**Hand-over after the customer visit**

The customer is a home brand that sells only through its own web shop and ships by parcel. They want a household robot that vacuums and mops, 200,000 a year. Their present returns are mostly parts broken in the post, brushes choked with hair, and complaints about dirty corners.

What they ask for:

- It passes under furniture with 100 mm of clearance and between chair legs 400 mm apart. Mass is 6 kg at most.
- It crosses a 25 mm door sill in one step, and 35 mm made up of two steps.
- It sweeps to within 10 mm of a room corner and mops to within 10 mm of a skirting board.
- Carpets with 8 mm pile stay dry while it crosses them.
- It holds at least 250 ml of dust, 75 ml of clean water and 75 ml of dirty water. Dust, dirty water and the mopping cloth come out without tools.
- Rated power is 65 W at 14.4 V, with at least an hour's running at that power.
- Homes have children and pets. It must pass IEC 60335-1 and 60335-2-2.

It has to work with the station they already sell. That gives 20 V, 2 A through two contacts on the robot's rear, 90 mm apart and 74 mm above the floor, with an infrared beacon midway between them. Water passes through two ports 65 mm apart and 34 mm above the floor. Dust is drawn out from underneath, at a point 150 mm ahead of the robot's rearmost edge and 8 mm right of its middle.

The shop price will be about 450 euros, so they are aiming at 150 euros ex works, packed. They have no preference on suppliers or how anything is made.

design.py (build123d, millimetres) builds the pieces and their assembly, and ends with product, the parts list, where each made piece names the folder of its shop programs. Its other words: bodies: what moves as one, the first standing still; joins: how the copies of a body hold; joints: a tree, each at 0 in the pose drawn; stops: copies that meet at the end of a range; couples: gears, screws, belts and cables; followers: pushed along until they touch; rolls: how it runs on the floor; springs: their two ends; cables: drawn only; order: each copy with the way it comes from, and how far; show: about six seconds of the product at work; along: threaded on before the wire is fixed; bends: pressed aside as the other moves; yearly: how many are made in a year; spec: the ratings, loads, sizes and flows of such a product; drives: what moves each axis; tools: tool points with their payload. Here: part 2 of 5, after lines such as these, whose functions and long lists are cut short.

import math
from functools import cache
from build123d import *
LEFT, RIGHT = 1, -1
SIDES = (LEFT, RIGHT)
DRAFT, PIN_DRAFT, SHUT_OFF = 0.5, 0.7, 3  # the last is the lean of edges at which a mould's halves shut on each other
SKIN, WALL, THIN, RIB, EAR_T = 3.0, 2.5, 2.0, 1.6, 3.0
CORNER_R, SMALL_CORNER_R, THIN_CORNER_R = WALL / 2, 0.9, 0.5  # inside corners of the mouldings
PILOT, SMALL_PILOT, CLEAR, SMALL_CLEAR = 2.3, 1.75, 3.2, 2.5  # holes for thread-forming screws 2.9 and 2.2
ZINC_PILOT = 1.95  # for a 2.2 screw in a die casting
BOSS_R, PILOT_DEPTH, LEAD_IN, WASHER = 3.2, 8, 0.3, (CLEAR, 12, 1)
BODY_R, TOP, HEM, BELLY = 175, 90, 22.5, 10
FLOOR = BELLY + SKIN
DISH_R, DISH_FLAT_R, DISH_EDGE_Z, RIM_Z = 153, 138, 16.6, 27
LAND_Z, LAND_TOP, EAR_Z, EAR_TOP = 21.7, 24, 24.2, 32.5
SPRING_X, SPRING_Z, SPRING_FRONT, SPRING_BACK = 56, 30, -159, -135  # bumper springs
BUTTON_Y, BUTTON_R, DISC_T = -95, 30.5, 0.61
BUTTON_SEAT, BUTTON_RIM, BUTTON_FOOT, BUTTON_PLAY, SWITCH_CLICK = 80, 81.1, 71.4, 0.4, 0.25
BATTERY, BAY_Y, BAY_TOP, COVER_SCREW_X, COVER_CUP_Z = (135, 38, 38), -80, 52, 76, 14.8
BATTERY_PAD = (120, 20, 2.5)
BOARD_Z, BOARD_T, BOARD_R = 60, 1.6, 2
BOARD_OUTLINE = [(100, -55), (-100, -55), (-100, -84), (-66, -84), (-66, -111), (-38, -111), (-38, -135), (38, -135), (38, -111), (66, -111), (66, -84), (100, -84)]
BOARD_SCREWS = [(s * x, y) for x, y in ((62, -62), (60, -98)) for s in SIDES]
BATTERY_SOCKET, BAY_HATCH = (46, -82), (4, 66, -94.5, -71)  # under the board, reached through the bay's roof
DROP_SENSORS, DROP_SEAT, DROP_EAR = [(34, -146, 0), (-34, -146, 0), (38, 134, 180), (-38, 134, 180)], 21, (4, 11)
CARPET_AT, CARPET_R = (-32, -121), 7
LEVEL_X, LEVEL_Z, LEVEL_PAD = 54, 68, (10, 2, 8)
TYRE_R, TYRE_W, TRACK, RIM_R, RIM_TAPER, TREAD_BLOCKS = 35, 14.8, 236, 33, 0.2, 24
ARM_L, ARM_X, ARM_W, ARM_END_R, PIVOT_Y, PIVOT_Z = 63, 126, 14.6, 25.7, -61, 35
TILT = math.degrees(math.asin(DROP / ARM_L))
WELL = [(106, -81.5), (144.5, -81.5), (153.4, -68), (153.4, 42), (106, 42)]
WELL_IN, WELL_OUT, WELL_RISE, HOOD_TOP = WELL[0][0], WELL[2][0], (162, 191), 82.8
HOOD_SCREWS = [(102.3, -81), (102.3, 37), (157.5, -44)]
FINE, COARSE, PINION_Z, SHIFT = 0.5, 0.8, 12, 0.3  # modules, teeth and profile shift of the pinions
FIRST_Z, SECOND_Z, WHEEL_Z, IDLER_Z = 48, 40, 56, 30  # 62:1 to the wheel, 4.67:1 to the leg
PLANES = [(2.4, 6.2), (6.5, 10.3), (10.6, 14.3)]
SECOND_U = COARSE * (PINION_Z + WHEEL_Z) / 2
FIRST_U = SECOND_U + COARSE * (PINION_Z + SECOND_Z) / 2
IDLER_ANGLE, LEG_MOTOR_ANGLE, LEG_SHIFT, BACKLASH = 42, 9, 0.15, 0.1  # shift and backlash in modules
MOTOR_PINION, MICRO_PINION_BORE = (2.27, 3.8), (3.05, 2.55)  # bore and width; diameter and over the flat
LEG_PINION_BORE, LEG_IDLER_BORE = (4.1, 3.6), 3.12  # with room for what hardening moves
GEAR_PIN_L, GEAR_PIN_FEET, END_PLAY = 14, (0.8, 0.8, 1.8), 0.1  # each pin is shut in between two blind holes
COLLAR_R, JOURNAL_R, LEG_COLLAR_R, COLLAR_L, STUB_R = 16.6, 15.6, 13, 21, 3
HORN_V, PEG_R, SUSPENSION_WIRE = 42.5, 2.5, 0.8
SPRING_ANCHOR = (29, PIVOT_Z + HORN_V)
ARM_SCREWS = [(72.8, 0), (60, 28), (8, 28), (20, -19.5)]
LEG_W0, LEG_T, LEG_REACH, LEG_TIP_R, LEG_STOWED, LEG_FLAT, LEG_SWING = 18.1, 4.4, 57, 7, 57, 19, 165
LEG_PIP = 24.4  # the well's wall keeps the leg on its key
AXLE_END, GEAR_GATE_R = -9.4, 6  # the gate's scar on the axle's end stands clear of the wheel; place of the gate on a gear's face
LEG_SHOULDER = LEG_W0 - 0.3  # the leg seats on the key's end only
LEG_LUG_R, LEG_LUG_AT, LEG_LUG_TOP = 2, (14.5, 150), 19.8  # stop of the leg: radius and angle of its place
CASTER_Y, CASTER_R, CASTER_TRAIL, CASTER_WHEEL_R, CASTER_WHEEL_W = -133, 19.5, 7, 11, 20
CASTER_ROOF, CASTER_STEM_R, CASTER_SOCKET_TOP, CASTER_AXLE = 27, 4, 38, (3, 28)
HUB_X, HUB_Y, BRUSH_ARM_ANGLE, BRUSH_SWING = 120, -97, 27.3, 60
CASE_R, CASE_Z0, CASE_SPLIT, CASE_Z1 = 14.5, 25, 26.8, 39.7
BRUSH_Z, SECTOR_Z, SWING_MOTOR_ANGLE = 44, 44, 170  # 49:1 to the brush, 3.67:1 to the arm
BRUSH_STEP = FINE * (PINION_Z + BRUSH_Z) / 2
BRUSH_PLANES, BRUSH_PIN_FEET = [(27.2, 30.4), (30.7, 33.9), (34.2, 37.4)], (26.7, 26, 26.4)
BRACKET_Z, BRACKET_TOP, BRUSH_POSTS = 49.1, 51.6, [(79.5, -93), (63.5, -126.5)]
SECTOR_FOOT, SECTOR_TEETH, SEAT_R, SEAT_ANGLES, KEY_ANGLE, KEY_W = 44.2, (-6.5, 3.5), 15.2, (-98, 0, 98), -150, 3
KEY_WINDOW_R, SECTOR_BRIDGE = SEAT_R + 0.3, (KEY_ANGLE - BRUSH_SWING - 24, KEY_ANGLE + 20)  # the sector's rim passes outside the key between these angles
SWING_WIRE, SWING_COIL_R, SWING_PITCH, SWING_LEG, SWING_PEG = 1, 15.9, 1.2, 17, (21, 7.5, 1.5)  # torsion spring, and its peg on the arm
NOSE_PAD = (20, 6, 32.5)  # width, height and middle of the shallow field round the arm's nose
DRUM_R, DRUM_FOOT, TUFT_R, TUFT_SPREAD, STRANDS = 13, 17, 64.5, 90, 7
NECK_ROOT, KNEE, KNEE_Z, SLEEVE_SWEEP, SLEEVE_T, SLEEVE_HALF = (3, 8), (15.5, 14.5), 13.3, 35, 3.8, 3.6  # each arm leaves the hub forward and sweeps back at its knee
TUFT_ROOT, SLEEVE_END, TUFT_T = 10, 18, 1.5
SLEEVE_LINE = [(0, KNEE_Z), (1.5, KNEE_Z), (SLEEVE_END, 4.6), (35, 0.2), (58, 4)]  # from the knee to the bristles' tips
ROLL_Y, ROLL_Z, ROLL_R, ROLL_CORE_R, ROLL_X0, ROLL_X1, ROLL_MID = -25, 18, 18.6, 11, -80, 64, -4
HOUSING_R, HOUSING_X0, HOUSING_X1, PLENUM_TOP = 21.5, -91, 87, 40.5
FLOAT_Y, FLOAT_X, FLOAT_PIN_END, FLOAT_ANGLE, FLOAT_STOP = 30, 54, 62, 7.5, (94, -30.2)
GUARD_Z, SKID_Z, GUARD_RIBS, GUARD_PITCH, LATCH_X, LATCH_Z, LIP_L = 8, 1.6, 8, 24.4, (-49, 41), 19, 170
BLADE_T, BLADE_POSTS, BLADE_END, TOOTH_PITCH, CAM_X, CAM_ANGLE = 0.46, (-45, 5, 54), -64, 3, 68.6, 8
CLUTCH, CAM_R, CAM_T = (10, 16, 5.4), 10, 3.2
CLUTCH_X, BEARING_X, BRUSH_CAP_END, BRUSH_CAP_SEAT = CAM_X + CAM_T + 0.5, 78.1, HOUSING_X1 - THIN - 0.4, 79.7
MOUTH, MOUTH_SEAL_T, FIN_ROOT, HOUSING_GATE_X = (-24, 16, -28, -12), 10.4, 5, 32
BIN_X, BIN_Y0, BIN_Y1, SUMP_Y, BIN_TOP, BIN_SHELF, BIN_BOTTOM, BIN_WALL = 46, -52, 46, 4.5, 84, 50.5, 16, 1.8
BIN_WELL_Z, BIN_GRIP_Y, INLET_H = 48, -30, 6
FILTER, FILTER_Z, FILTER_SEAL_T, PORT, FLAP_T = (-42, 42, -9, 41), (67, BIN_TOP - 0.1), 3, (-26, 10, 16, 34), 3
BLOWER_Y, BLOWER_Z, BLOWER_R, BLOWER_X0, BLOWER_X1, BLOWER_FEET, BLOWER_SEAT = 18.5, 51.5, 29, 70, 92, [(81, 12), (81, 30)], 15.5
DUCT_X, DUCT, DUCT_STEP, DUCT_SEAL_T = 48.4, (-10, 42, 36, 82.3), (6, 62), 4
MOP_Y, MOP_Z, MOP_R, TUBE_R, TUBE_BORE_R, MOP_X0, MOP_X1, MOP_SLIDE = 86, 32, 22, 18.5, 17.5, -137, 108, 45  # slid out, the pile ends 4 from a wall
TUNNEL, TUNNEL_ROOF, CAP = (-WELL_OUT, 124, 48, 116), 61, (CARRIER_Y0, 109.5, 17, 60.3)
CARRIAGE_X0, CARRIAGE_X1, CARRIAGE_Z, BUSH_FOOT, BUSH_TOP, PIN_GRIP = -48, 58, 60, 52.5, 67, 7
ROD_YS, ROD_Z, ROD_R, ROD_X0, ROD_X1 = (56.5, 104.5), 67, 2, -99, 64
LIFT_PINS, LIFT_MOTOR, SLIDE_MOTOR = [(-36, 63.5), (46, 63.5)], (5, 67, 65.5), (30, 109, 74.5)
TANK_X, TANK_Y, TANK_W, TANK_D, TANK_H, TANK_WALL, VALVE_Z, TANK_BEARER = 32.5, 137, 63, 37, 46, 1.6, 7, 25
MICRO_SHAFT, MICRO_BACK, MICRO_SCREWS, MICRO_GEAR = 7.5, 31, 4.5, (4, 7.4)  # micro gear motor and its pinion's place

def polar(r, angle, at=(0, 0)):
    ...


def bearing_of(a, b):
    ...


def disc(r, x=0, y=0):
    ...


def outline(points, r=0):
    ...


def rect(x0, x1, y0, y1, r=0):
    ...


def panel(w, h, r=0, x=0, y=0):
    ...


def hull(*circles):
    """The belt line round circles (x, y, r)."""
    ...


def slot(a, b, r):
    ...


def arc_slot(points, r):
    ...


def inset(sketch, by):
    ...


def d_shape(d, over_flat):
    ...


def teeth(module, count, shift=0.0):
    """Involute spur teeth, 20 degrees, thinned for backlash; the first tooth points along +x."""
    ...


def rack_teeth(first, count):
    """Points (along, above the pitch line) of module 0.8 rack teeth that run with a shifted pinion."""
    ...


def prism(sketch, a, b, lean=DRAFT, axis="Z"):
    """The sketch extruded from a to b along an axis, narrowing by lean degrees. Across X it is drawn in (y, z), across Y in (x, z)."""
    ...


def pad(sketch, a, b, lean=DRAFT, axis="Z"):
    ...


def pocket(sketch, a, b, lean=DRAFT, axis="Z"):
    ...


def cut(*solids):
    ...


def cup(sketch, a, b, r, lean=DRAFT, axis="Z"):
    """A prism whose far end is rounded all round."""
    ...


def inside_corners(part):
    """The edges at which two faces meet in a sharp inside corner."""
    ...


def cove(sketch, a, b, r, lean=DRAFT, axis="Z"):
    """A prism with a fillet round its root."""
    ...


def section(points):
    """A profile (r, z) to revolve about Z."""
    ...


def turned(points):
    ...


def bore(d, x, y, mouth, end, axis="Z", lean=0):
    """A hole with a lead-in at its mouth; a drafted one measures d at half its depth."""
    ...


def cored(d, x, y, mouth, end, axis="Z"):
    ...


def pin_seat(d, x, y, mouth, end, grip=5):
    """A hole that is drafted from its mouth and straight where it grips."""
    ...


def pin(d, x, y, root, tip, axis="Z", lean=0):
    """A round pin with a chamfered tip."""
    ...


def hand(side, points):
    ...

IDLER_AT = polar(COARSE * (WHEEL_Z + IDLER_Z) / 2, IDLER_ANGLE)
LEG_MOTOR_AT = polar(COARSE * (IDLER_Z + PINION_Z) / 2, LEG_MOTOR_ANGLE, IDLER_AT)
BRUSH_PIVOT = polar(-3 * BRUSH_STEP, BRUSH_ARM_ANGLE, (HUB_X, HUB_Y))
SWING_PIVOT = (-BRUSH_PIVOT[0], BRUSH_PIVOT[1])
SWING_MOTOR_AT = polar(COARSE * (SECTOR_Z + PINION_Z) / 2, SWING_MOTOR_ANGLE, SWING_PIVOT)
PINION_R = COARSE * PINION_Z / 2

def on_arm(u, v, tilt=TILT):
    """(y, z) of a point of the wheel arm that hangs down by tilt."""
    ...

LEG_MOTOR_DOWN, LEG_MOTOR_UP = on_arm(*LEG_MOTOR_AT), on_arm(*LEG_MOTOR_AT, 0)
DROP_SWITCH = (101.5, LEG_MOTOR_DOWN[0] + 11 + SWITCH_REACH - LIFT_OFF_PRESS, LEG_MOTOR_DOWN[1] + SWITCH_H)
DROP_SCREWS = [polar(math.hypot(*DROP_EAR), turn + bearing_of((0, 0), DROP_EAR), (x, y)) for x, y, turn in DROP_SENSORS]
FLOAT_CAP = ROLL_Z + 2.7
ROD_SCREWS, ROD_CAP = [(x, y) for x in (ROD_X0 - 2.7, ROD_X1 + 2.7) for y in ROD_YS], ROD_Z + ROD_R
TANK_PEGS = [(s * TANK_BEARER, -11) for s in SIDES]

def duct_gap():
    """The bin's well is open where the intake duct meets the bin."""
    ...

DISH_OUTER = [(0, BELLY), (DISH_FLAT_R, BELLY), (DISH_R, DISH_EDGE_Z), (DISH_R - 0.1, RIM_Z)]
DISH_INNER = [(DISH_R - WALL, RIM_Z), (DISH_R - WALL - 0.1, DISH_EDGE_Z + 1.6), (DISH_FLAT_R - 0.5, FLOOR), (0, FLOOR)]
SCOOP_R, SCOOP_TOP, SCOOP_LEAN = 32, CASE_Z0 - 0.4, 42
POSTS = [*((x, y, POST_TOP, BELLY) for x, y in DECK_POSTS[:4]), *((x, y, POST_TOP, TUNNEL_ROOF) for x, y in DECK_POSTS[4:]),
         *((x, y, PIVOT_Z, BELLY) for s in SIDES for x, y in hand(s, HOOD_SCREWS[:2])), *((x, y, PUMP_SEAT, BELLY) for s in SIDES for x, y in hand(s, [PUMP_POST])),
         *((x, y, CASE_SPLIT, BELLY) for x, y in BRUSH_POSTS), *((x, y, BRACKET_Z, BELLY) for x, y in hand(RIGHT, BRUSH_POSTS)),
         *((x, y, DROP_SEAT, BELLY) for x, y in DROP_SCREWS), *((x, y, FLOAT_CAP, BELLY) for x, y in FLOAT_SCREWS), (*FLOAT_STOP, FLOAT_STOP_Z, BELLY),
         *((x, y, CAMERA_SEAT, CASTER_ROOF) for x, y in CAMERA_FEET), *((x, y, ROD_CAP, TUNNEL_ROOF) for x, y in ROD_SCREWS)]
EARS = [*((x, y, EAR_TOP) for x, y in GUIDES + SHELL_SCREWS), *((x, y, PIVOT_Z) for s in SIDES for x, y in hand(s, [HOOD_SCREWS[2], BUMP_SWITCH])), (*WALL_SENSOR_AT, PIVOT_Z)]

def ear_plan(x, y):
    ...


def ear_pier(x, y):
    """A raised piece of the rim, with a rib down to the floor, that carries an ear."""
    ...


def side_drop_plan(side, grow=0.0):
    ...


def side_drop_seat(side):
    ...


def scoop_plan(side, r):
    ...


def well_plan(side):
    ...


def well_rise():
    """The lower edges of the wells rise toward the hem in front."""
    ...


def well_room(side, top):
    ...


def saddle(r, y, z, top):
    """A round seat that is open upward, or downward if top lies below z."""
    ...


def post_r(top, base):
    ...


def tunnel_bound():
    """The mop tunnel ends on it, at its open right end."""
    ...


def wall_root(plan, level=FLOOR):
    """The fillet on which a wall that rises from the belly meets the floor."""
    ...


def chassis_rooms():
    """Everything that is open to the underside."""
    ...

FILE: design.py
def make_chassis():
    w, d, h = BATTERY
    tunnel, bay = rect(TUNNEL[0] - 20, *TUNNEL[1:], 8), panel(w + 9, d + 7, 5, 0, BAY_Y)
    with BuildPart() as p:
        revolve(section(DISH_OUTER + DISH_INNER), Axis.Z)
        fillet(inside_corners(p.part), CORNER_R)
        for s in SIDES:  # the rim is lower under the brush gear cases
            pocket(slot((s * BRUSH_PIVOT[0], BRUSH_PIVOT[1]), (s * HUB_X, HUB_Y), 28), SCOOP_TOP, RIM_Z + 1, 0)
        inside = [prism(scoop_plan(s, SCOOP_R + 3.2), BELLY, SCOOP_TOP, SCOOP_LEAN) for s in SIDES] + [wall_root(plan) for plan in (tunnel, *map(well_plan, SIDES))]
        inside += [prism(disc(post_r(top, base), x, y), top, base + 1, -DRAFT) for x, y, top, base in POSTS if base == BELLY]
        inside += [prism(slot(screw, (screw[0], sensor[1]), BOSS_R + 0.2), DROP_SEAT, BELLY + 1, -DRAFT) for screw, sensor in zip(DROP_SCREWS, DROP_SENSORS)]
        inside += [prism(slot((x, y), (s * (WELL_IN + 4.5), max(y, -80.5)), BOSS_R + 0.2), PIVOT_Z, BELLY + 1, -DRAFT) for s in SIDES for x, y in hand(s, HOOD_SCREWS[:2])]
        inside += [prism(disc(5, *SWING_PIVOT), BELLY, CASE_Z0), prism(disc(CARPET_R + THIN, *CARPET_AT), BELLY, 18)]
        for s in SIDES:  # floor ribs, tank bearers and spring seats
            inside += [prism(rect(s * x - 0.9, s * x + 0.9, TUNNEL[3] - 1, 160), BELLY, RIM_Z) for x in (TANK_X - TANK_BEARER, TANK_X + TANK_BEARER)]
            inside += [prism(disc(3.8, s * TANK_X + dx, TANK_Y + dy), BELLY, RIM_Z) for dx, dy in TANK_PEGS]
            inside += [prism(rect(s * 50 - 0.9, s * 50 + 0.9, -115, -102), BELLY, 22), prism(rect(s * 30, s * (WELL_IN + 1), 42.5, 44.3), BELLY, BIN_BOTTOM - 0.5, 0)]
            inside += [prism(rect(s * (SPRING_X - 5.2), s * (SPRING_X + 5.2), -147, SPRING_BACK + THIN) - rect(s * (SPRING_X - 3.3), s * (SPRING_X + 3.3), -150, SPRING_BACK), BELLY, SPRING_Z + 4)]
            inside += [prism(panel(THIN, 5, 0, s * 91, -80.5), BOARD_Z, BELLY + 1, -DRAFT)]  # rest of the board's wing
            inside += [prism(rect(s * (FLOAT_X + 2.4), s * (FLOAT_X + 5), FLOAT_Y - 5, FLOAT_Y + 5), BELLY, FLOAT_CAP)]
        envelope = turned([(0, BELLY + 0.5), (DISH_FLAT_R, BELLY + 0.5), (DISH_R - 0.5, DISH_EDGE_Z + 0.5), (DISH_R - 1.2, TOP), (0, TOP)])
        add([piece for solid in inside for piece in (solid & envelope).solids()])
        add([(prism(well_plan(s), BELLY, PIVOT_Z) & well_rise()).solid() for s in SIDES])
        add(prism(tunnel, BELLY, TUNNEL_ROOF + WALL) & tunnel_bound())
        pad(bay, BELLY, BAY_TOP + WALL)
        pad(panel(2 * COVER_SCREW_X + 17, d + 12, 7, 0, BAY_Y), FLOOR, BELLY + 2.2 + THIN, 0)
        add(wall_root(bay, BELLY + 2.2 + THIN))
        pad(disc(CASTER_R + 3.8, 0, CASTER_Y), DISH_EDGE_Z, CASTER_ROOF + WALL)
        add((prism(disc(CASTER_R + 3.8, 0, CASTER_Y), DISH_EDGE_Z, BELLY, -DRAFT) & envelope).solid())
        pad(disc(CASTER_STEM_R + 2.4, 0, CASTER_Y), CASTER_ROOF, CASTER_SOCKET_TOP)
        pad(rect(PORT[0] - 6, PORT[1] + 6, PORT[2] - 7, PORT[3] + 6, 4), FLOOR, BIN_BOTTOM)  # seat of the bin round the emptying port
        extra = [prism(disc(BOSS_R, x, y), top, base + 1, -DRAFT) for x, y, top, base in POSTS if base > BELLY]
        extra += [prism(panel(28, 15, 5, x, y), DISH_EDGE_Z, DROP_SEAT) for x, y, turn in DROP_SENSORS] + [(prism(panel(28, 15, 5, x, y), DISH_EDGE_Z, BELLY, -DRAFT) & envelope).solid() for x, y, turn in DROP_SENSORS]
        extra += [prism(disc(5.8, *at), FLOOR, BLOWER_SEAT, 0) for at in BLOWER_FEET] + [prism(disc(2.4, *at), BOARD_Z, BAY_TOP + 1, -1) for at in BOARD_SCREWS] + [prism(disc(2, 0, BUTTON_Y), BOARD_Z, BAY_TOP + 1, -1)]
        extra += [prism(rect(x0, x0 + 2.6, y - 4.2, y + 4.2), TUNNEL_ROOF + 1, ROD_CAP) for x0 in (ROD_X0 + 1.2, ROD_X1 - 3.8) for y in ROD_YS]
        for s in SIDES:
            extra += [prism(disc(7.3, s * COVER_SCREW_X, BAY_Y), FLOOR, COVER_CUP_Z + THIN, 2), prism(disc(BOSS_R, s * COVER_SCREW_X, BAY_Y), COVER_CUP_Z, COVER_CUP_Z + PILOT_DEPTH)]
            extra += [prism(rect(s * (WELL_IN + 0.25), s * (WELL_IN + 2.55), LEG_MOTOR_DOWN[0] - 7, LEG_MOTOR_DOWN[0] + 7), PIVOT_Z, LEG_MOTOR_DOWN[1] - LEG_COLLAR_R + 0.15)]  # drop stop
        add([*extra, prism(rect(-HUB_X - 3, -HUB_X + 3, HUB_Y + CASE_R, WELL[0][1] + 1), SCOOP_TOP, PIVOT_Z)])  # with the home stop of the brush arm
        add([prism(ear_plan(x, y), EAR_Z, top) for x, y, top in EARS] + [prism(side_drop_seat(s), EAR_Z, EAR_TOP - 0.5) for s in SIDES])
        add([solid for x, y, top in EARS if abs(x) < WELL_OUT for solid in ear_pier(x, y)])
        add([prism(panel(LEVEL_PAD[0], 2.2, 0, s * LEVEL_X, TUNNEL[3] - 1.7), TUNNEL_ROOF + 1, LEVEL_Z + LEVEL_PAD[2] / 2) for s in SIDES])
        sump = cove(rect(-BIN_X - 2.6, BIN_X + 2.6, SUMP_Y - 1.9, TUNNEL[2] + 1.5), FLOOR, BIN_WELL_Z - 0.2, CORNER_R)  # lower half of the bin's well
        sump &= prism(rect(-60, 60, SUMP_Y - 1.95, TUNNEL[2] + 1.55), FLOOR, BIN_WELL_Z, 0)  # its fillet ends at the brush's opening
        add(sump.cut(cup(rect(-BIN_X - 0.7, BIN_X + 0.7, SUMP_Y - 0.2, TUNNEL[2] + 5), BIN_WELL_Z, FLOOR, CORNER_R), prism(duct_gap(), DUCT[2] - 1, BIN_WELL_Z, -DRAFT)))
        first = SLIDE_MOTOR[0] + math.pi * COARSE * (2.5 - 23)
        rack = [(x, SLIDE_MOTOR[2] - PINION_R + h) for x, h in rack_teeth(first, 24)]
        pad(outline([*rack, (rack[-1][0] + 1, TUNNEL_ROOF + 1), (rack[0][0] - 1, TUNNEL_ROOF + 1)]), TUNNEL[3] - 0.5, TUNNEL[3] - WALL - 0.4, 0, "Y")  # rack of the mop slide
        for room in chassis_rooms():
            cut(room)
        holes = [cored(PILOT, x, y, top, top - PILOT_DEPTH if top - base > 9 else base) for x, y, top, base in POSTS] + [cored(PILOT, x, y, EAR_Z, top) if top == EAR_TOP else cored(PILOT, x, y, top, EAR_Z) for x, y, top in EARS]
        holes += [cored(SMALL_PILOT, *at, BOARD_Z, BOARD_Z - 6.5) for at in BOARD_SCREWS] + [cored(PILOT, s * COVER_SCREW_X, BAY_Y, COVER_CUP_Z, COVER_CUP_Z + PILOT_DEPTH) for s in SIDES]
        holes += [cored(4.2, s * TANK_X + dx, TANK_Y + dy, RIM_Z, FLOOR + 3) for s in SIDES for dx, dy in TANK_PEGS] + [prism(disc(1.7, *at), BELLY, BLOWER_SEAT, 0) for at in BLOWER_FEET]
        holes += [cored(2 * CASTER_STEM_R + 0.1, 0, CASTER_Y, CASTER_ROOF, CASTER_SOCKET_TOP), cored(6.2, *SWING_PIVOT, CASE_Z0, FLOOR + 1), bore(2 * CARPET_R, *CARPET_AT, 18, BELLY)]
        holes += [prism(panel(14.4, 5.4, 1, x, y), DROP_SEAT - THIN - 1, DROP_SEAT + 1, 0) for x, y, turn in DROP_SENSORS] + [prism(side_drop_plan(s, 0.05), EAR_Z, EAR_TOP, -DRAFT) for s in SIDES]
        cut(*holes)
        cut(*(prism(panel(21, 10, 1, x, y), DROP_SEAT, RIM_Z + 1, -DRAFT) for x, y, turn in DROP_SENSORS[:2]))
        pocket(rect(HOUSING_X0 - 12.5, HOUSING_X1 + 1.5, ROLL_Y - 27.5, ROLL_Y + 27.5, 2), BELLY, FLOOR + 0.5, 0)  # main brush
        pocket(rect(PORT[0] - 3.5, PORT[1] + 3.5, PORT[2] - 4.5, PORT[3] + 3.5, 2), BELLY, BIN_BOTTOM, -DRAFT)
        pocket(rect(CARRIAGE_X0 - MOP_SLIDE - 0.05, CARRIAGE_X1 + 0.05, TUNNEL[2] + 3.2, TUNNEL[3] - 3.2), TUNNEL_ROOF - 1, TUNNEL_ROOF + WALL + 1, 0)
        pocket(rect(CARRIAGE_X1 + 6, TUNNEL[1] - 3.2, MOP_Y - 3, MOP_Y + 3, 2), TUNNEL_ROOF - 1, TUNNEL_ROOF + WALL + 1, 0)  # roller motor lead
        cut(*(prism(panel(4, 5, 0, s * (TANK_X + TANK_BEARER), TANK_Y - 3), RIM_Z, RIM_Z - 7) for s in SIDES))  # drop sensor leads
        pocket(rect(*BAY_HATCH, 3), BAY_TOP - 1, BAY_TOP + WALL + 1, 0)
        seats = [prism(saddle(ROD_R + 0.03, y, ROD_Z, ROD_CAP + 1), ROD_X0 - 0.1, ROD_X1 + 0.1, 0, "X") for y in ROD_YS]
        for s in SIDES:
            seats += [prism(saddle(JOURNAL_R + 0.15, PIVOT_Y, PIVOT_Z, PIVOT_Z + 1), s * (WELL_IN - 0.2), s * (WELL_IN + 5), 0, "X"), prism(saddle(STUB_R + 0.15, PIVOT_Y, PIVOT_Z, PIVOT_Z + 1), s * (WELL_OUT - 5), s * (WELL_OUT + 1), 0, "X"),
                      prism(saddle(2.65, FLOAT_Y, ROLL_Z, FLOAT_CAP + 1), s * FLOAT_X, s * (FLOAT_PIN_END + 0.2), 0, "X")]
        cut(*seats)
    return p.part


def make_battery_cover():
    """Die-cast: held at its ends only, it has to keep the pack in when the parcel drops."""
    with BuildPart() as p:
        pad(panel(2 * COVER_SCREW_X + 12, BATTERY[1] + 7, 5), BELLY, BELLY + 2.2)
        with GridLocations(2 * COVER_SCREW_X, 0, 2, 1):
            pad(disc(5), BELLY + 2.2, COVER_CUP_Z, 2)
            pocket(disc(3.2), BELLY, COVER_CUP_Z - THIN, 2)
            Hole(CLEAR / 2, 20)
    return p.part


def make_foam_pad(length, width, thick):
    with BuildPart() as p:
        with BuildSketch():
            RectangleRounded(length, width, 2)
        extrude(amount=thick)
    return p.part


def make_battery_pad():
    return make_foam_pad(*BATTERY_PAD)


def make_washer():
    """It reaches over the pin, rod or bore beside its screw."""
    hole, outer, thick = WASHER
    with BuildPart() as p:
        with BuildSketch():
            Circle(outer / 2)
            Circle(hole / 2, mode=Mode.SUBTRACT)
        extrude(amount=thick)
    return p.part


def make_main_board():
    with BuildPart() as p:
        with BuildSketch():
            add(outline(BOARD_OUTLINE, BOARD_R))
            with Locations(*BOARD_SCREWS):
                Circle(SMALL_CLEAR / 2, mode=Mode.SUBTRACT)
        extrude(amount=BOARD_T)
    return p.part


# ---------------------------------------------------------------- caster

CASTER_BOWL = [(0, 8), (11, 8), (16, 10.5), (CASTER_R - 0.4, 15), (CASTER_R, 25)]
CASTER_HOLLOW = [(CASTER_R - THIN, 25), (CASTER_R - 2.3, 15.6), (14.8, 12.2), (10.5, 10), (0, 10)]


def caster_slot():
    return prism(rect(-CASTER_WHEEL_W / 2 - 0.6, CASTER_WHEEL_W / 2 + 0.6, CASTER_TRAIL - CASTER_WHEEL_R - 1, 25, 1), 5, 2 * CASTER_WHEEL_R + 1)


def make_caster_fork():
    with BuildPart() as p:
        revolve(section(CASTER_BOWL + CASTER_HOLLOW), Axis.Z)
        add((prism(rect(-CASTER_WHEEL_W / 2 - 2.6, CASTER_WHEEL_W / 2 + 2.6, CASTER_TRAIL - CASTER_WHEEL_R - 3, 25, 2), 5, 25) & turned([(max(r - 0.3, 0), z + 0.3) for r, z in CASTER_BOWL] + [(0, 25.3)])).solid())
        pad(disc(6), 25, CASTER_ROOF, 0)
        add(pin(2 * CASTER_STEM_R, 0, 0, CASTER_ROOF, CASTER_SOCKET_TOP + 0.3, lean=PIN_DRAFT))
        cut(caster_slot())
        pocket(disc(2.3), 2 * CASTER_WHEEL_R, CASTER_SOCKET_TOP - PILOT_DEPTH - 1, 1)
        cut(cored(PILOT, 0, 0, CASTER_SOCKET_TOP + 0.3, CASTER_SOCKET_TOP - PILOT_DEPTH + 0.3), prism(disc(1.47, CASTER_TRAIL, CASTER_WHEEL_R), -25, 25, 0, "X"))
    return p.part


def caster_axle_profile():
    d, length = CASTER_AXLE
    return [(0, 0), (d / 2 - LEAD_IN, 0), (d / 2, LEAD_IN), (d / 2, length - LEAD_IN), (d / 2 - LEAD_IN, length), (0, length)]


def make_caster_axle():
    """Knurled at the end that goes in last."""
    with BuildPart() as p:
        revolve(section(caster_axle_profile()), Axis.Z)
    return p.part


def make_caster_wheel():
    half, r = CASTER_WHEEL_W / 2, CASTER_WHEEL_R
    with BuildPart() as p:
        with BuildSketch(Plane.XZ):
            with BuildLine():
                side = [(r - 2.2, half), (7.6, half), (7.4, 0.9), (3.5, 0.9), (3.3, half), (1.7, half)]
                ThreePointArc((r - 2.2, -half), (r, 0), side[0])
                Polyline(*side, (1.55, 0), *((x, -z) for x, z in side[::-1]))
            make_face()
        revolve(axis=Axis.Z)
    return p.part


# ---------------------------------------------------------------- wheel modules

def arm_xy(side, u, v):
    return -side * u, v


def arm_plan(side):
    circles = [(0, 0, ARM_END_R), (ARM_L, 0, COLLAR_R), (ARM_L, HORN_V - 1, 3.8), (*IDLER_AT, 15.4)]
    return hull(*((*arm_xy(side, u, v), r) for u, v, r in circles))


def arm_pins(side):
    return [arm_xy(side, *at) for at in ((FIRST_U, 0), (SECOND_U, 0), IDLER_AT)]


def motor_screws(side):
    """Two screws of the wheel motor, then two of the leg motor."""
    return [arm_xy(side, ARM_L, v) for v in (8, -8)] + [arm_xy(side, LEG_MOTOR_AT[0], LEG_MOTOR_AT[1] + v) for v in (8.5, -8.5)]

def make_wheel_arm(side):
    pivot, leg_motor, shoulder = arm_xy(side, ARM_L, 0), arm_xy(side, *LEG_MOTOR_AT), WELL_IN + 2.85 - ARM_X
    with BuildPart() as p:
        pad(arm_plan(side), 0, ARM_W, PIN_DRAFT)
        pocket(inset(arm_plan(side), THIN), THIN, ARM_W, -PIN_DRAFT)
        pad(disc(COLLAR_R - 0.05, *pivot), 0, shoulder, PIN_DRAFT)
        add(pin(2 * JOURNAL_R + 0.05, *pivot, shoulder, -COLLAR_L, lean=PIN_DRAFT))
        pad(disc(LEG_COLLAR_R, *leg_motor), 0, -COLLAR_L)
        pad(disc(PEG_R, *arm_xy(side, ARM_L, HORN_V)), 0, -16)  # spring peg
        pad(disc(11.6), 0, -5.4)
        pad(panel(9, 1.5, 0, 0, 0.6 - ARM_END_R), 0, THIN, 0)  # land for the gate
        add([prism(disc(3, *at), THIN, top - 0.1, DRAFT) for at, top in zip(arm_pins(side), (PLANES[0][0], PLANES[0][0], PLANES[2][0]))])
        add([prism(disc(2.5, *arm_xy(side, *at)), THIN, ARM_W) for at in ARM_SCREWS])
        pocket(disc(13.95, *pivot), 0, -COLLAR_L, -PIN_DRAFT)
        pocket(disc(11.15, *leg_motor), 0, -COLLAR_L, -DRAFT)
        cut(cored(19.12, 0, 0, THIN, -4), prism(disc(8.3), -4, -6, 0), prism(disc(5.05, *pivot), 0, THIN, 0), prism(disc(6.05, *leg_motor), 0, THIN, 0))
        cut(*(prism(disc(1.4, *at), 0, THIN, 0) for at in motor_screws(side)), *(cored(ZINC_PILOT, *arm_xy(side, *at), ARM_W, ARM_W - 6.5) for at in ARM_SCREWS))
        cut(*(bore(3.05, *at, PLANES[0][0] - 0.1, foot - END_PLAY) for at, foot in zip(arm_pins(side)[:2], GEAR_PIN_FEET)))
        cut(cored(3.15, *arm_pins(side)[2], PLANES[2][0] - 0.1, GEAR_PIN_FEET[2] - END_PLAY))
    return p.part


def make_arm_cover(side):
    pivot, outer, shoulder = arm_xy(side, ARM_L, 0), ARM_W + THIN, WELL_OUT - 2.85 - ARM_X
    with BuildPart() as p:
        pad(inset(arm_plan(side), 0.18), ARM_W, outer, 1)
        chamfer(p.faces().sort_by(Axis.Z)[-1].edges(), 0.4)
        add([prism(disc(2.9, *at), ARM_W, low + 0.1, DRAFT) for at, low in zip(arm_pins(side), (PLANES[1][1], PLANES[1][1], PLANES[2][1]))])
        pad(disc(4.5, *pivot), outer, shoulder)
        add(pin(2 * STUB_R, *pivot, shoulder, WELL_OUT - ARM_X - 0.3))
        pad(disc(LEG_LUG_R + 0.05, *arm_xy(side, *polar(LEG_LUG_AT[0], LEG_LUG_AT[1] - TILT))), outer, LEG_LUG_TOP, 1)
        pocket(disc(2.2, *pivot), ARM_W, shoulder - 1.5, 2)
        cut(bore(12.2, 0, 0, ARM_W, outer), *(bore(3.05, *at, low + 0.1, foot + GEAR_PIN_L + END_PLAY) for at, low, foot in zip(arm_pins(side), (PLANES[1][1], PLANES[1][1], PLANES[2][1]), GEAR_PIN_FEET)))
        with Locations(*(Pos(*arm_xy(side, *at), outer) for at in ARM_SCREWS)):
            CounterBoreHole(SMALL_CLEAR / 2, 2.3, 0.7, THIN)
    return p.part


def make_left_wheel_arm():
    return make_wheel_arm(LEFT)


def make_right_wheel_arm():
    return make_wheel_arm(RIGHT)


def make_left_arm_cover():
    return make_arm_cover(LEFT)


def make_right_arm_cover():
    return make_arm_cover(RIGHT)


def make_motor_pinion():
    hole, width = MOTOR_PINION
    with BuildPart() as p:
        extrude(teeth(FINE, PINION_Z, SHIFT), width, dir=(0, 0, 1))
        Hole(hole / 2, width)
    return p.part


def compound_gear(big, small, big_span, small_span, d_pin):
    """A wheel and the pinion on its face, moulded as one."""
    meet = big_span[1] if small_span[0] > big_span[0] else big_span[0]
    with BuildPart() as p:
        pad(big, *big_span, 0)
        pad(small, meet, max(small_span, key=lambda z: abs(z - meet)), 0)
        cut(bore(d_pin + 0.1, 0, 0, min(big_span + small_span), max(big_span + small_span)))
    return p.part


def make_first_gear():
    return compound_gear(teeth(FINE, FIRST_Z, -SHIFT), teeth(COARSE, PINION_Z, SHIFT), PLANES[0], PLANES[1], 3)


def make_second_gear():
    return compound_gear(teeth(COARSE, SECOND_Z, -SHIFT), teeth(COARSE, PINION_Z, SHIFT), PLANES[1], PLANES[0], 3)


def make_wheel_gear():
    """Last gear and axle in one; its square end drives the wheel, so the screw carries no torque. The leg's cap shuts its pin in."""
    with BuildPart() as p:
        pad(teeth(COARSE, WHEEL_Z, -SHIFT), *PLANES[0], 0)
        pad(disc(4.5), PLANES[0][1], PLANES[2][0] - 0.1, 1)
        pad(disc(6), PLANES[0][0], 1, 0)
        add(pin(10, 0, 0, 1, -3.9))
        pad(panel(7, 7, 1), -3.9, AXLE_END, 1)
        cut(pin_seat(3.95, 0, 0, PLANES[2][0] - 0.1, -1), cored(PILOT, 0, 0, AXLE_END, -2))
    return p.part


def make_wheel():
    z0 = TRACK / 2 - ARM_X - TYRE_W / 2
    z1 = z0 + TYRE_W
    with BuildPart() as p:
        revolve(section([(CLEAR / 2, -12), (27.2, -12), (27.3, z0), (RIM_R, z0), (RIM_R - RIM_TAPER, z1), (27.4, z1), (27.2, -10), (6.3, -10), (6.2, -4), (CLEAR / 2, -4)]), Axis.Z)
        fillet([e for e in inside_corners(p.part) if e.radius < 28 and (e @ 0).Z > -11], SMALL_CORNER_R)
        with PolarLocations(0, 12):  # spokes
            pad(rect(6, 27.6, -0.7, 0.7), -10, -7, 0)
        pocket(panel(7.1, 7.1, 1), -4, -10, 1)
        with PolarLocations(0, TREAD_BLOCKS):
            pocket(outline([polar(r, a) for r, a in ((29.2, -5.8), (31.6, -5.8), (31.6, 5.8), (29.2, 5.8))]), z1, z0, DRAFT)
    return p.part


def make_tyre():
    half = TYRE_W / 2
    with BuildPart() as p:
        revolve(section([(RIM_R, -half), (TYRE_R, -half), (TYRE_R, -0.5), (TYRE_R - 0.8, -0.4), (TYRE_R - 0.8, 0.4), (TYRE_R, 0.5), (TYRE_R, half), (RIM_R - RIM_TAPER, half)]), Axis.Z)
        with PolarLocations(0, TREAD_BLOCKS, 180 / TREAD_BLOCKS):
            pocket(rect(TYRE_R - 0.9, TYRE_R + 1, -0.6, 0.6), -half, half, 0)
    return p.part


def leg_key(grow=0.0):
    return (disc(6 + grow) & panel(20, 9 + 2 * grow)).face()


def make_leg_gear():
    with BuildPart() as p:
        pad(teeth(COARSE, WHEEL_Z), *PLANES[2], 0)
        pad(disc(6), PLANES[2][1], LEG_SHOULDER, 0)
        pad(leg_key(), LEG_SHOULDER, LEG_W0 + LEG_T, 0)
        Hole(2.04, 30)
    return p.part


def make_leg_idler():
    with BuildPart() as p:
        pad(teeth(COARSE, IDLER_Z, -LEG_SHIFT), *PLANES[2], 0)
        Hole(LEG_IDLER_BORE / 2, 20)
    return p.part


def make_leg_pinion():
    with BuildPart() as p:
        pad(teeth(COARSE, PINION_Z, LEG_SHIFT), *PLANES[2], 0)
        pocket(d_shape(*LEG_PINION_BORE), *PLANES[2], 0)
    return p.part


def make_leg(side):
    """Climbing leg: it swings forward and down, hooks on the threshold and lifts the wheel over it."""
    tip = arm_xy(side, *polar(LEG_REACH - LEG_TIP_R, LEG_STOWED))
    with BuildPart() as p:
        pad((disc(ARM_END_R) & rect(-side * LEG_FLAT, side * 40, -40, 40)) + hull((0, 0, LEG_FLAT - 1), (*tip, LEG_TIP_R)), LEG_W0, LEG_W0 + LEG_T, 1)
        pocket(hull((tip[0] * 0.42, tip[1] * 0.42, 9), (*tip, LEG_TIP_R - 3.5)), LEG_W0, LEG_W0 + 1.8, 2)
        pocket(arc_slot([arm_xy(side, *polar(LEG_LUG_AT[0], LEG_LUG_AT[1] + LEG_SWING * k / 2)) for k in range(3)], LEG_LUG_R + 0.12), LEG_W0, LEG_LUG_TOP + 0.4, 1)  # its ends home the leg
        pad(disc(8), LEG_W0 + LEG_T, LEG_W0 + LEG_T + 1.2, 5)
        pad(disc(2.5), LEG_W0 + LEG_T + 1.2, LEG_PIP, 20)
        pocket(Rot(0, 0, -side * TILT) * leg_key(0.06), LEG_W0, LEG_W0 + LEG_T, 0.6)
    return p.part


def make_left_leg():
    return make_leg(LEFT)


def make_right_leg():
    return make_leg(RIGHT)


def hood_boss_plan(side):
    x, y, z = DROP_SWITCH
    return (disc(BOSS_R, side * x, y) + rect(side * x, side * (WELL_IN + 1.2), y - 1.5, y + 1.5)).face()


def hood_slot(side, end=HOOD_TOP):
    """The suspension spring lies in it; it is narrowest at the bar that the spring hooks on."""
    return prism(rect(side * (TRACK / 2 - 4.5), side * (TRACK / 2 + 4.5), PIVOT_Y - 6, SPRING_ANCHOR[0] + 6), SPRING_ANCHOR[1], end, -SHUT_OFF)


def hood_notches(side):
    (y0, z0), (y1, z1) = LEG_MOTOR_DOWN, LEG_MOTOR_UP
    arch = hull((y1, z1 - 0.5, LEG_COLLAR_R + 0.35), (y0, z0, LEG_COLLAR_R + 0.6), (y0 + 1.1, PIVOT_Z, LEG_COLLAR_R + 0.6), (y1 - 1.3, PIVOT_Z, LEG_COLLAR_R + 0.4))
    return [prism(disc(JOURNAL_R + 0.15, PIVOT_Y, PIVOT_Z) + arch, side * (WELL_IN - 1.7), side * (WELL_IN + 5), 0, "X"), prism(disc(STUB_R + 0.15, PIVOT_Y, PIVOT_Z), side * (WELL_OUT - 5), side * (WELL_OUT + 1), 0, "X")]


def make_hood(side):
    """Dust hood and upper pivot bearings of a wheel module."""
    with BuildPart() as p:
        pad(inset(well_plan(side), 0.22), PIVOT_Z, HOOD_TOP)
        for x, y in hand(side, HOOD_SCREWS):
            pad(slot((x, y), (side * (WELL_OUT - 3 if abs(x) > WELL_OUT else WELL_IN + 5), max(y, -78)), 3.8 if y < 0 else 3.6), PIVOT_Z, PIVOT_Z + EAR_T, 0)
        room = well_room(side, HOOD_TOP - THIN)
        cut(room.fillet(SMALL_CORNER_R, room.faces().sort_by(Axis.Z)[-1].edges()))
        pad(hood_boss_plan(side), DROP_SWITCH[2], DROP_SWITCH[2] + PILOT_DEPTH)
        pad(panel(13.4, 11, 0, side * TRACK / 2, SPRING_ANCHOR[0]), HOOD_TOP - THIN, SPRING_ANCHOR[1] - 4.5)
        cut(*hood_notches(side), hood_slot(side), hood_slot(side, SPRING_ANCHOR[1] - 5))
        pad(disc(PEG_R, *SPRING_ANCHOR), side * (TRACK / 2 - 5), side * (TRACK / 2 + 5), 0, "X")
        cut(*(prism(disc(CLEAR / 2, *at), PIVOT_Z, PIVOT_Z + EAR_T, 0) for at in hand(side, HOOD_SCREWS)), cored(PILOT, side * DROP_SWITCH[0], DROP_SWITCH[1], DROP_SWITCH[2], DROP_SWITCH[2] + PILOT_DEPTH))
    return p.part


def make_left_hood():
    return make_hood(LEFT)


def make_right_hood():
    return make_hood(RIGHT)


def make_spring(outer, wire, length):
    with BuildPart() as p:
        with BuildSketch():
            Circle(outer / 2)
            Circle(outer / 2 - wire, mode=Mode.SUBTRACT)
        extrude(amount=length)
    return p.part


PEG_AT = on_arm(ARM_L, HORN_V)
SUSPENSION_SPRING = (7, SUSPENSION_WIRE, math.dist(PEG_AT, SPRING_ANCHOR) + 2 * (PEG_R + SUSPENSION_WIRE))  # outside, wire, fitted length over the hooks
BUMPER_SPRING = (6, 0.5, SPRING_BACK - SPRING_FRONT + 0.2)
BUTTON_SPRING = (14, 0.7, TOP - DISC_T - THIN - BUTTON_SEAT)
CUTTER_SPRING = (4, 0.5, BLADE_END - ROLL_X0 - THIN)
LIFT_SPRING = (9, 0.6, CARRIAGE_Z - BUSH_FOOT)


def make_suspension_spring():
    outer, wire, length = SUSPENSION_SPRING
    with BuildPart() as p:
        add(make_spring(*SUSPENSION_SPRING))
        cut(*(prism(disc(outer / 2 - wire, 0, z), -outer, outer, 0, "Y") for z in (outer / 2, length - outer / 2)))  # eyes of the hooks
    return p.part


def make_bumper_spring():
    return make_spring(*BUMPER_SPRING)


def make_button_spring():
    return make_spring(*BUTTON_SPRING)


def make_lift_spring():
    return make_spring(*LIFT_SPRING)


def make_cutter_spring():
    return make_spring(*CUTTER_SPRING)


# ---------------------------------------------------------------- side brushes; x runs from the motor to the brush

BRUSH_CASE_WALL = CASE_SPLIT - CASE_Z0


def brush_case_plan(r=CASE_R):
    return slot((0, 0), (3 * BRUSH_STEP, 0), r)


def brush_case_ears():
    return [polar(math.dist(BRUSH_PIVOT, at), bearing_of(BRUSH_PIVOT, at) - BRUSH_ARM_ANGLE) for at in BRUSH_POSTS]


def collar_rib(angle, width):
    return Rot(0, 0, angle) * rect(CASE_R - 1.5, SEAT_R, -width / 2, width / 2)


def nose_field():
    width, high, z = NOSE_PAD
    return prism(panel(width, high, 2.5, 0, z), 3 * BRUSH_STEP + 5, 3 * BRUSH_STEP + 20, 0, "X").cut(prism(brush_case_plan(CASE_R - 0.3), CASE_SPLIT, CASE_Z1, 1)).solid()


def brush_case(swings):
    roof = CASE_Z1 - BRUSH_CASE_WALL
    with BuildPart() as p:
        pad(brush_case_plan(), CASE_SPLIT, CASE_Z1, 1)
        fillet(p.faces().sort_by(Axis.Z)[-1].edges(), 1.2)
        if swings:  # pivot collar with the seats and the key of the sector, and the spring's peg
            pad(disc(CASE_R - 0.25), CASE_Z1 - 1.3, BRACKET_Z - 0.2, PIN_DRAFT)
            add(pin(27.5, 0, 0, BRACKET_Z - 0.2, BRACKET_TOP + 3, lean=PIN_DRAFT))
            add([prism(collar_rib(angle, 2.4), CASE_SPLIT if angle else CASE_Z1 - 1, SECTOR_FOOT - 0.1) for angle in SEAT_ANGLES] + [prism(collar_rib(KEY_ANGLE, KEY_W), CASE_SPLIT, BRACKET_Z - 0.4)])
            pad(disc(SWING_PEG[2], *SWING_PEG[:2]), CASE_Z1, CASE_Z1 + 3, 0)
            pocket(disc(12.3), CASE_Z1, BRACKET_TOP + 3, -PIN_DRAFT)
            cut(nose_field())
        else:
            for at in brush_case_ears():
                pad(slot(at, (at[0] / 2, at[1] / 2), 3.8), CASE_SPLIT, CASE_SPLIT + EAR_T, 0)
                pocket(disc(CLEAR / 2, *at), CASE_SPLIT, CASE_SPLIT + EAR_T, 0)
        pocket(brush_case_plan(CASE_R - BRUSH_CASE_WALL), CASE_SPLIT, roof, 1)
        add([prism(disc(2.3, k * BRUSH_STEP), roof, BRUSH_PLANES[min(3 - k, 2)][1] + 0.1) for k in (1, 2, 3)])
        cut(*(bore(d, k * BRUSH_STEP, 0, BRUSH_PLANES[3 - k][1] + 0.1, CASE_Z1 - 0.9) for k, d in ((1, 2.05), (2, 1.95), (3, 1.95))))
        cut(prism(disc(3.85), roof, CASE_Z1, 0), *(prism(disc(1.1, 0, v), roof, CASE_Z1, 0) for v in (8.5, -8.5)))
    return p.part


def make_brush_arm():
    return brush_case(True)


def make_swing_sector():
    """A closed ring on the arm's collar. The end of its window holds the sprung arm back by the key, so a knock folds the arm in and leaves the gears alone."""
    bore_r, rim_r, flank = CASE_R - 0.15, COARSE * (SECTOR_Z / 2 - 1.25 - SHIFT), KEY_W / 2 - 0.1
    wedge = lambda a, b: outline([(0, 0), *(polar(40, a + (b - a) * k / 3) for k in range(4))])
    gap = wedge(KEY_ANGLE - BRUSH_SWING - 9, KEY_ANGLE) + Rot(0, 0, KEY_ANGLE) * rect(0, 40, -1, flank)
    with BuildPart() as p:
        with BuildSketch(Plane.XY.offset(SECTOR_FOOT)):
            add(teeth(COARSE, SECTOR_Z, -SHIFT) & wedge(*(360 * k / SECTOR_Z for k in SECTOR_TEETH)))
            Circle(rim_r + 0.02)
            add(disc(KEY_WINDOW_R + THIN) & wedge(*SECTOR_BRIDGE))
            Circle(bore_r, mode=Mode.SUBTRACT)
            add(gap & disc(KEY_WINDOW_R), mode=Mode.SUBTRACT)
        extrude(amount=BRACKET_Z - 0.3 - SECTOR_FOOT, dir=(0, 0, 1))
    return p.part


def swing_coil():
    """Angle at which the coil starts, and degrees that it wraps, from the arm's peg to the bracket's post."""
    post = polar(math.dist(BRUSH_PIVOT, BRUSH_POSTS[0]), BRUSH_ARM_ANGLE - bearing_of(BRUSH_PIVOT, BRUSH_POSTS[0]))
    aside = lambda at, r: math.degrees(math.acos((SWING_COIL_R + SWING_WIRE / 2 + r) / math.hypot(*at)))
    start = bearing_of((0, 0), SWING_PEG) + aside(SWING_PEG[:2], SWING_PEG[2])
    return start, 720 + (bearing_of((0, 0), post) - aside(post, BOSS_R + 0.06) - start) % 360


def swing_wire():
    start, wrap = swing_coil()
    coil = Rot(0, 0, start) * Edge.make_helix(SWING_PITCH, SWING_PITCH * wrap / 360, SWING_COIL_R, (0, 0, CASE_Z1 + 0.75))
    first, last = (Vector((coil % t).X, (coil % t).Y).normalized() * SWING_LEG for t in (0, 1))
    return [Edge.make_line(coil @ 0 - first, coil @ 0), coil, Edge.make_line(coil @ 1, coil @ 1 + last)]


def make_swing_spring():
    leg, coil, other_leg = swing_wire()
    with BuildPart() as p:
        pad(disc(SWING_COIL_R + SWING_WIRE / 2 + 0.02) - disc(SWING_COIL_R - SWING_WIRE / 2 - 0.02), (coil @ 0).Z - SWING_WIRE / 2 - 0.02, (coil @ 1).Z + SWING_WIRE / 2 + 0.02, 0)
        add([Solid.make_cylinder(SWING_WIRE / 2, SWING_LEG, Plane(line @ 0, z_dir=line % 0)) for line in (leg, other_leg)])
    return p.part


def make_brush_gear_case():
    return brush_case(False)


def make_brush_cover():
    with BuildPart() as p:
        pad(brush_case_plan(), CASE_SPLIT, CASE_Z0, 1)
        fillet(p.faces().sort_by(Axis.Z)[0].edges(), 0.6)
        pad(brush_case_plan(CASE_R - BRUSH_CASE_WALL - 0.05) - brush_case_plan(CASE_R - BRUSH_CASE_WALL - 1.05), CASE_SPLIT, CASE_SPLIT + 0.35, 0)  # locates the weld
        add([prism(disc(r, k * BRUSH_STEP), CASE_SPLIT, BRUSH_PLANES[plane][0] - 0.1) for k, plane, r in ((1, 1, 2.2), (2, 0, 2.3), (3, 0, 5.5))])
        add(pin(6, 0, 0, CASE_Z0, CASE_Z0 - 4))
        pocket(disc(1.5), CASE_SPLIT, CASE_Z0 - 2.5, 1)
        cut(bore(8.15, 3 * BRUSH_STEP, 0, BRUSH_PLANES[0][0] - 0.1, CASE_Z0), *(bore(2.05, k * BRUSH_STEP, 0, BRUSH_PLANES[2 - k][0] - 0.1, CASE_Z0 + 0.9) for k in (1, 2)))
    return p.part


def make_brush_gear():
    return compound_gear(teeth(FINE, BRUSH_Z, -SHIFT), teeth(FINE, PINION_Z, SHIFT), BRUSH_PLANES[1], BRUSH_PLANES[0], 2)


def make_brush_spindle():
    with BuildPart() as p:
        pad(teeth(FINE, BRUSH_Z, -SHIFT), *BRUSH_PLANES[0], 0)
        add(pin(8, 0, 0, BRUSH_PLANES[0][0], 23, lean=PIN_DRAFT))
        pad(panel(5.5, 5.5, 1), 23, 15.7, 1)
        cut(bore(2.1, 0, 0, BRUSH_PLANES[0][1], 25.5), cored(SMALL_PILOT, 0, 0, 15.7, 24.5))
    return p.part


def make_micro_pinion():
    with BuildPart() as p:
        pad(teeth(COARSE, PINION_Z, SHIFT), *MICRO_GEAR, 0)
        pocket(d_shape(*MICRO_PINION_BORE), *MICRO_GEAR, 0)
    return p.part


def make_swing_bracket():
    """Upper bearing of the brush arm and seat of its motor."""
    posts = hand(RIGHT, BRUSH_POSTS)
    with BuildPart() as p:
        pad(hull((*SWING_PIVOT, 16.5), (*SWING_MOTOR_AT, 8.5), *((*at, 4) for at in posts)), BRACKET_Z, BRACKET_TOP, 0)
        cut(bore(27.7, *SWING_PIVOT, BRACKET_Z, BRACKET_TOP), bore(4.2, *SWING_MOTOR_AT, BRACKET_TOP, BRACKET_Z))
        with Locations(*posts):
            Hole(CLEAR / 2, 60)
        with Locations(*(polar(s * MICRO_SCREWS, SWING_MOTOR_ANGLE + 90, SWING_MOTOR_AT) for s in SIDES)):
            Hole(0.9, 60)
    return p.part


def brush_line(lift=0.0):
    """The middle line of sleeve and bristles, which drop to the floor and curl up again."""
    root, knee, end, low, tip = ((x, z + lift) for x, z in SLEEVE_LINE)
    return [Edge.make_line(root, knee), Edge.make_line(knee, end), Edge.make_three_point_arc(end, low, tip)]


def brush_band(edges, below, above):
    low, high = brush_line(below)[edges], brush_line(above)[edges]
    profile = Face(Wire([*low, Edge.make_line(low[-1] @ 1, high[-1] @ 1), *high, Edge.make_line(low[0] @ 0, high[0] @ 0)]))
    return prism(profile, -40, 40, 0, "Y")


def knee_places(side):
    return [Rot(0, 0, turn) * Pos(KNEE[0], -side * KNEE[1]) * Rot(0, 0, side * SLEEVE_SWEEP) for turn in (0, TUFT_SPREAD)]


def make_tuft(side):
    """A flat bundle of nylon bristles that trails behind its sleeve; its origin is under the knee."""
    end = SLEEVE_LINE[-1][0] + 2
    with BuildPart() as p:
        with BuildSketch():
            add(rect(TUFT_ROOT, SLEEVE_END + 3, -3.4, 3.4))
            for k in range(STRANDS):
                root, tip = (k - 3) * 0.95, (k - 3) * 2.9 - side * 6
                edge = lambda off: Edge.make_three_point_arc((SLEEVE_END + 1, root + off), ((SLEEVE_END + end) / 2, root + 0.3 * (tip - root) + off * 1.5), (end, tip + off * 1.5))
                a, b = edge(-0.5), edge(0.5)
                add(Face(Wire([a, Edge.make_line(a @ 1, b @ 1), b, Edge.make_line(b @ 0, a @ 0)])))
        extrude(amount=20, both=True)
        add(brush_band(slice(1, 3), -TUFT_T / 2, TUFT_T / 2), mode=Mode.INTERSECT)
        add(knee_places(side)[0].inverse() * prism(disc(TUFT_R), -5, 20, 0), mode=Mode.INTERSECT)
    return p.part


HUB_OUTER = [(0, 10.5), (6, 10.5), (10.5, 13), (DRUM_R, DRUM_FOOT), (DRUM_R - 0.1, SCOOP_TOP), (0, SCOOP_TOP)]
HUB_HOLLOW = [(5, SCOOP_TOP), (5.1, 14.2), (7, 14.2), (DRUM_R - 1.9, 18), (DRUM_R - 1.7, SCOOP_TOP)]
NECK_LINE = [(0, DRUM_FOOT - SLEEVE_T / 2 + 0.3), (DRUM_R + 0.3, DRUM_FOOT - SLEEVE_T / 2 + 0.3), (math.hypot(*KNEE) - SLEEVE_HALF - 0.2, KNEE_Z), (30, KNEE_Z)]


def neck_plans(side, grow=0.0):
    return [Rot(0, 0, turn) * slot(*((x, -side * y) for x, y in (NECK_ROOT, KNEE)), SLEEVE_HALF + grow) for turn in (0, TUFT_SPREAD)]


def sleeve_plan(grow=0.0):
    return outline([(0, 0.1 - SLEEVE_HALF - grow), (SLEEVE_END + 2, -4.9 - grow), (SLEEVE_END + 2, 4.9 + grow), (0, SLEEVE_HALF - 0.1 + grow)])


def make_side_brush(side, tuft_seats=True):
    """Hub, two necks and two sleeves, moulded over the tufts."""
    half = SLEEVE_T / 2
    necks = turned([(r, z - half) for r, z in NECK_LINE] + [(r, z + half) for r, z in NECK_LINE[::-1]])
    sleeve = (prism(sleeve_plan(), 0, 25, 0) & brush_band(slice(0, 2), -half, half)).solid()
    root = (prism(rect(TUFT_ROOT, SLEEVE_END + 3, -3.4, 3.4), 0, 25, 0) & brush_band(slice(1, 3), -TUFT_T / 2, TUFT_T / 2)).solid()
    with BuildPart() as p:
        add(turned(HUB_OUTER))
        add([(prism(plan, 0, 25, 0) & necks).solid() for plan in neck_plans(side)])
        add([place * sleeve for place in knee_places(side)])
        cut(turned(HUB_HOLLOW))
        pocket(disc(5.5), 23, SCOOP_TOP, 0)
        if tuft_seats:
            cut(*(place * root for place in knee_places(side)))
        pocket(panel(5.6, 5.6, 1), 23, 15.5, 1)
        pocket(disc(2.8), 10.5, 13.5, 2)
        Hole(SMALL_CLEAR / 2, 30)
    return p.part


def make_left_side_brush():
    return make_side_brush(LEFT)


def make_right_side_brush():
    return make_side_brush(RIGHT)


# ---------------------------------------------------------------- main brush

def arch(r, foot, lean):
    """Section (y, z) of the brush housing."""
    return (disc(r, ROLL_Y, ROLL_Z) & rect(-99, 99, ROLL_Z, 99)) + outline([(ROLL_Y - r, ROLL_Z), (ROLL_Y - r - lean, foot), (ROLL_Y + r + lean, foot), (ROLL_Y + r, ROLL_Z)])


def plenum_plan(grow):
    return rect(MOUTH[0] - grow, MOUTH[1] + grow, MOUTH[2] - grow, MOUTH[3] + grow, grow / 2 + 1)


def housing_rooms():
    inner = prism(arch(HOUSING_R - THIN, BELLY, 0.15), HOUSING_X0 - 1, HOUSING_X1, 0, "X") & prism(rect(HOUSING_X0 - 5, HOUSING_X1 - THIN, -99, 99), BELLY, 50)
    return [inner.solid(), prism(plenum_plan(4), ROLL_Z, PLENUM_TOP - THIN)]


def both_ways(sketch, z, low, high):
    return [prism(sketch, z, end) for end in (low, high) if end != z]


def make_brush_housing():
    with BuildPart() as p:
        pad(arch(HOUSING_R, BELLY, -0.15), HOUSING_X0, HOUSING_X1 + 1, 0, "X")
        add(prism(rect(HOUSING_X0 - 5, HOUSING_X1, -99, 99), ROLL_Z, 50).fuse(prism(rect(HOUSING_X0 - 5, HOUSING_X1, -99, 99), ROLL_Z, 0)), mode=Mode.INTERSECT)
        pad(plenum_plan(6), ROLL_Z + 4, PLENUM_TOP)
        pad(disc(3, HOUSING_GATE_X, ROLL_Y), ROLL_Z + HOUSING_R - 1, PLENUM_TOP, 10)  # land for the gate, clear of the seal
        for s in SIDES:  # arms and pins on which it floats
            add(both_ways(rect(s * (FLOAT_X - 1.4), s * (FLOAT_X + 1.4), ROLL_Y + 19, FLOAT_Y + 3.5), ROLL_Z, ROLL_Z - 4, ROLL_Z + 4))
            add(pin(5, FLOAT_Y, ROLL_Z, s * FLOAT_X, s * FLOAT_PIN_END, "X"))
        add([solid for x in LATCH_X for solid in both_ways(panel(12, 2 * HOUSING_R + 3, 0, x, ROLL_Y), ROLL_Z, BELLY, LATCH_Z)])
        pad(rect(HOUSING_X1 - 1, FLOAT_STOP[0] + 3, ROLL_Y - 1.5, ROLL_Y + 1.5), ROLL_Z, FLOOR)
        cut(*housing_rooms())
        pocket(plenum_plan(0), PLENUM_TOP - THIN, PLENUM_TOP, 0)
        for x, r in ((ROLL_X0 - 3.5, 6.52), (BRUSH_CAP_SEAT, CAM_R + 0.05)):  # seats of the bearing and the cap
            rib = prism(panel(2.2, 60, 0, x, ROLL_Y), BELLY, 45, -DRAFT) & prism(arch(HOUSING_R - 1, BELLY, 0), x - 5, x + 5, 0, "X")
            add(rib.cut(prism(saddle(r, ROLL_Y, ROLL_Z, BELLY - 1), x - 5, x + 5, 0, "X")).solid())
    return p.part


def guard_tub(x0, x1, grow):
    with BuildPart() as tub:
        loft([Pos(0, 0, BELLY) * rect(x0 - grow, x1 + grow, ROLL_Y - 19 - grow, ROLL_Y + 19 + grow), Pos(0, 0, SKID_Z + THIN - grow) * rect(x0 + 0.2 - grow, x1 - 0.2 + grow, ROLL_Y - 11 - grow, ROLL_Y + 12 + grow)], ruled=True)
    return tub.part.solid()


GUARD_TUBS = [(HOUSING_X0 + 2.4, ROLL_X0 - 2.3), (ROLL_X1 + 2.3, HOUSING_X1 - THIN)]


def latch_windows():
    """Each ends in the 45 degree ramp by which a hook lets go."""
    profile = [(0.55, SKID_Z), (1.85, SKID_Z), (1.7, LATCH_Z - 0.15), (0.7, LATCH_Z + 0.85)]
    return [(prism(outline([(ROLL_Y + s * (HOUSING_R + v), z) for v, z in profile]), x - 6, x + 6, 0, "X") & prism(panel(8.8, 80, 0, x, ROLL_Y), LATCH_Z + 1, 0, -DRAFT)).solid() for x in LATCH_X for s in SIDES]


def guard_clearances():
    return [prism(disc(ROLL_CORE_R + 0.6, ROLL_Y, ROLL_Z), *ends, 0, "X") for ends in ((ROLL_X0 - 2.4, ROLL_X0), (ROLL_X1, ROLL_X1 + 2.4))]
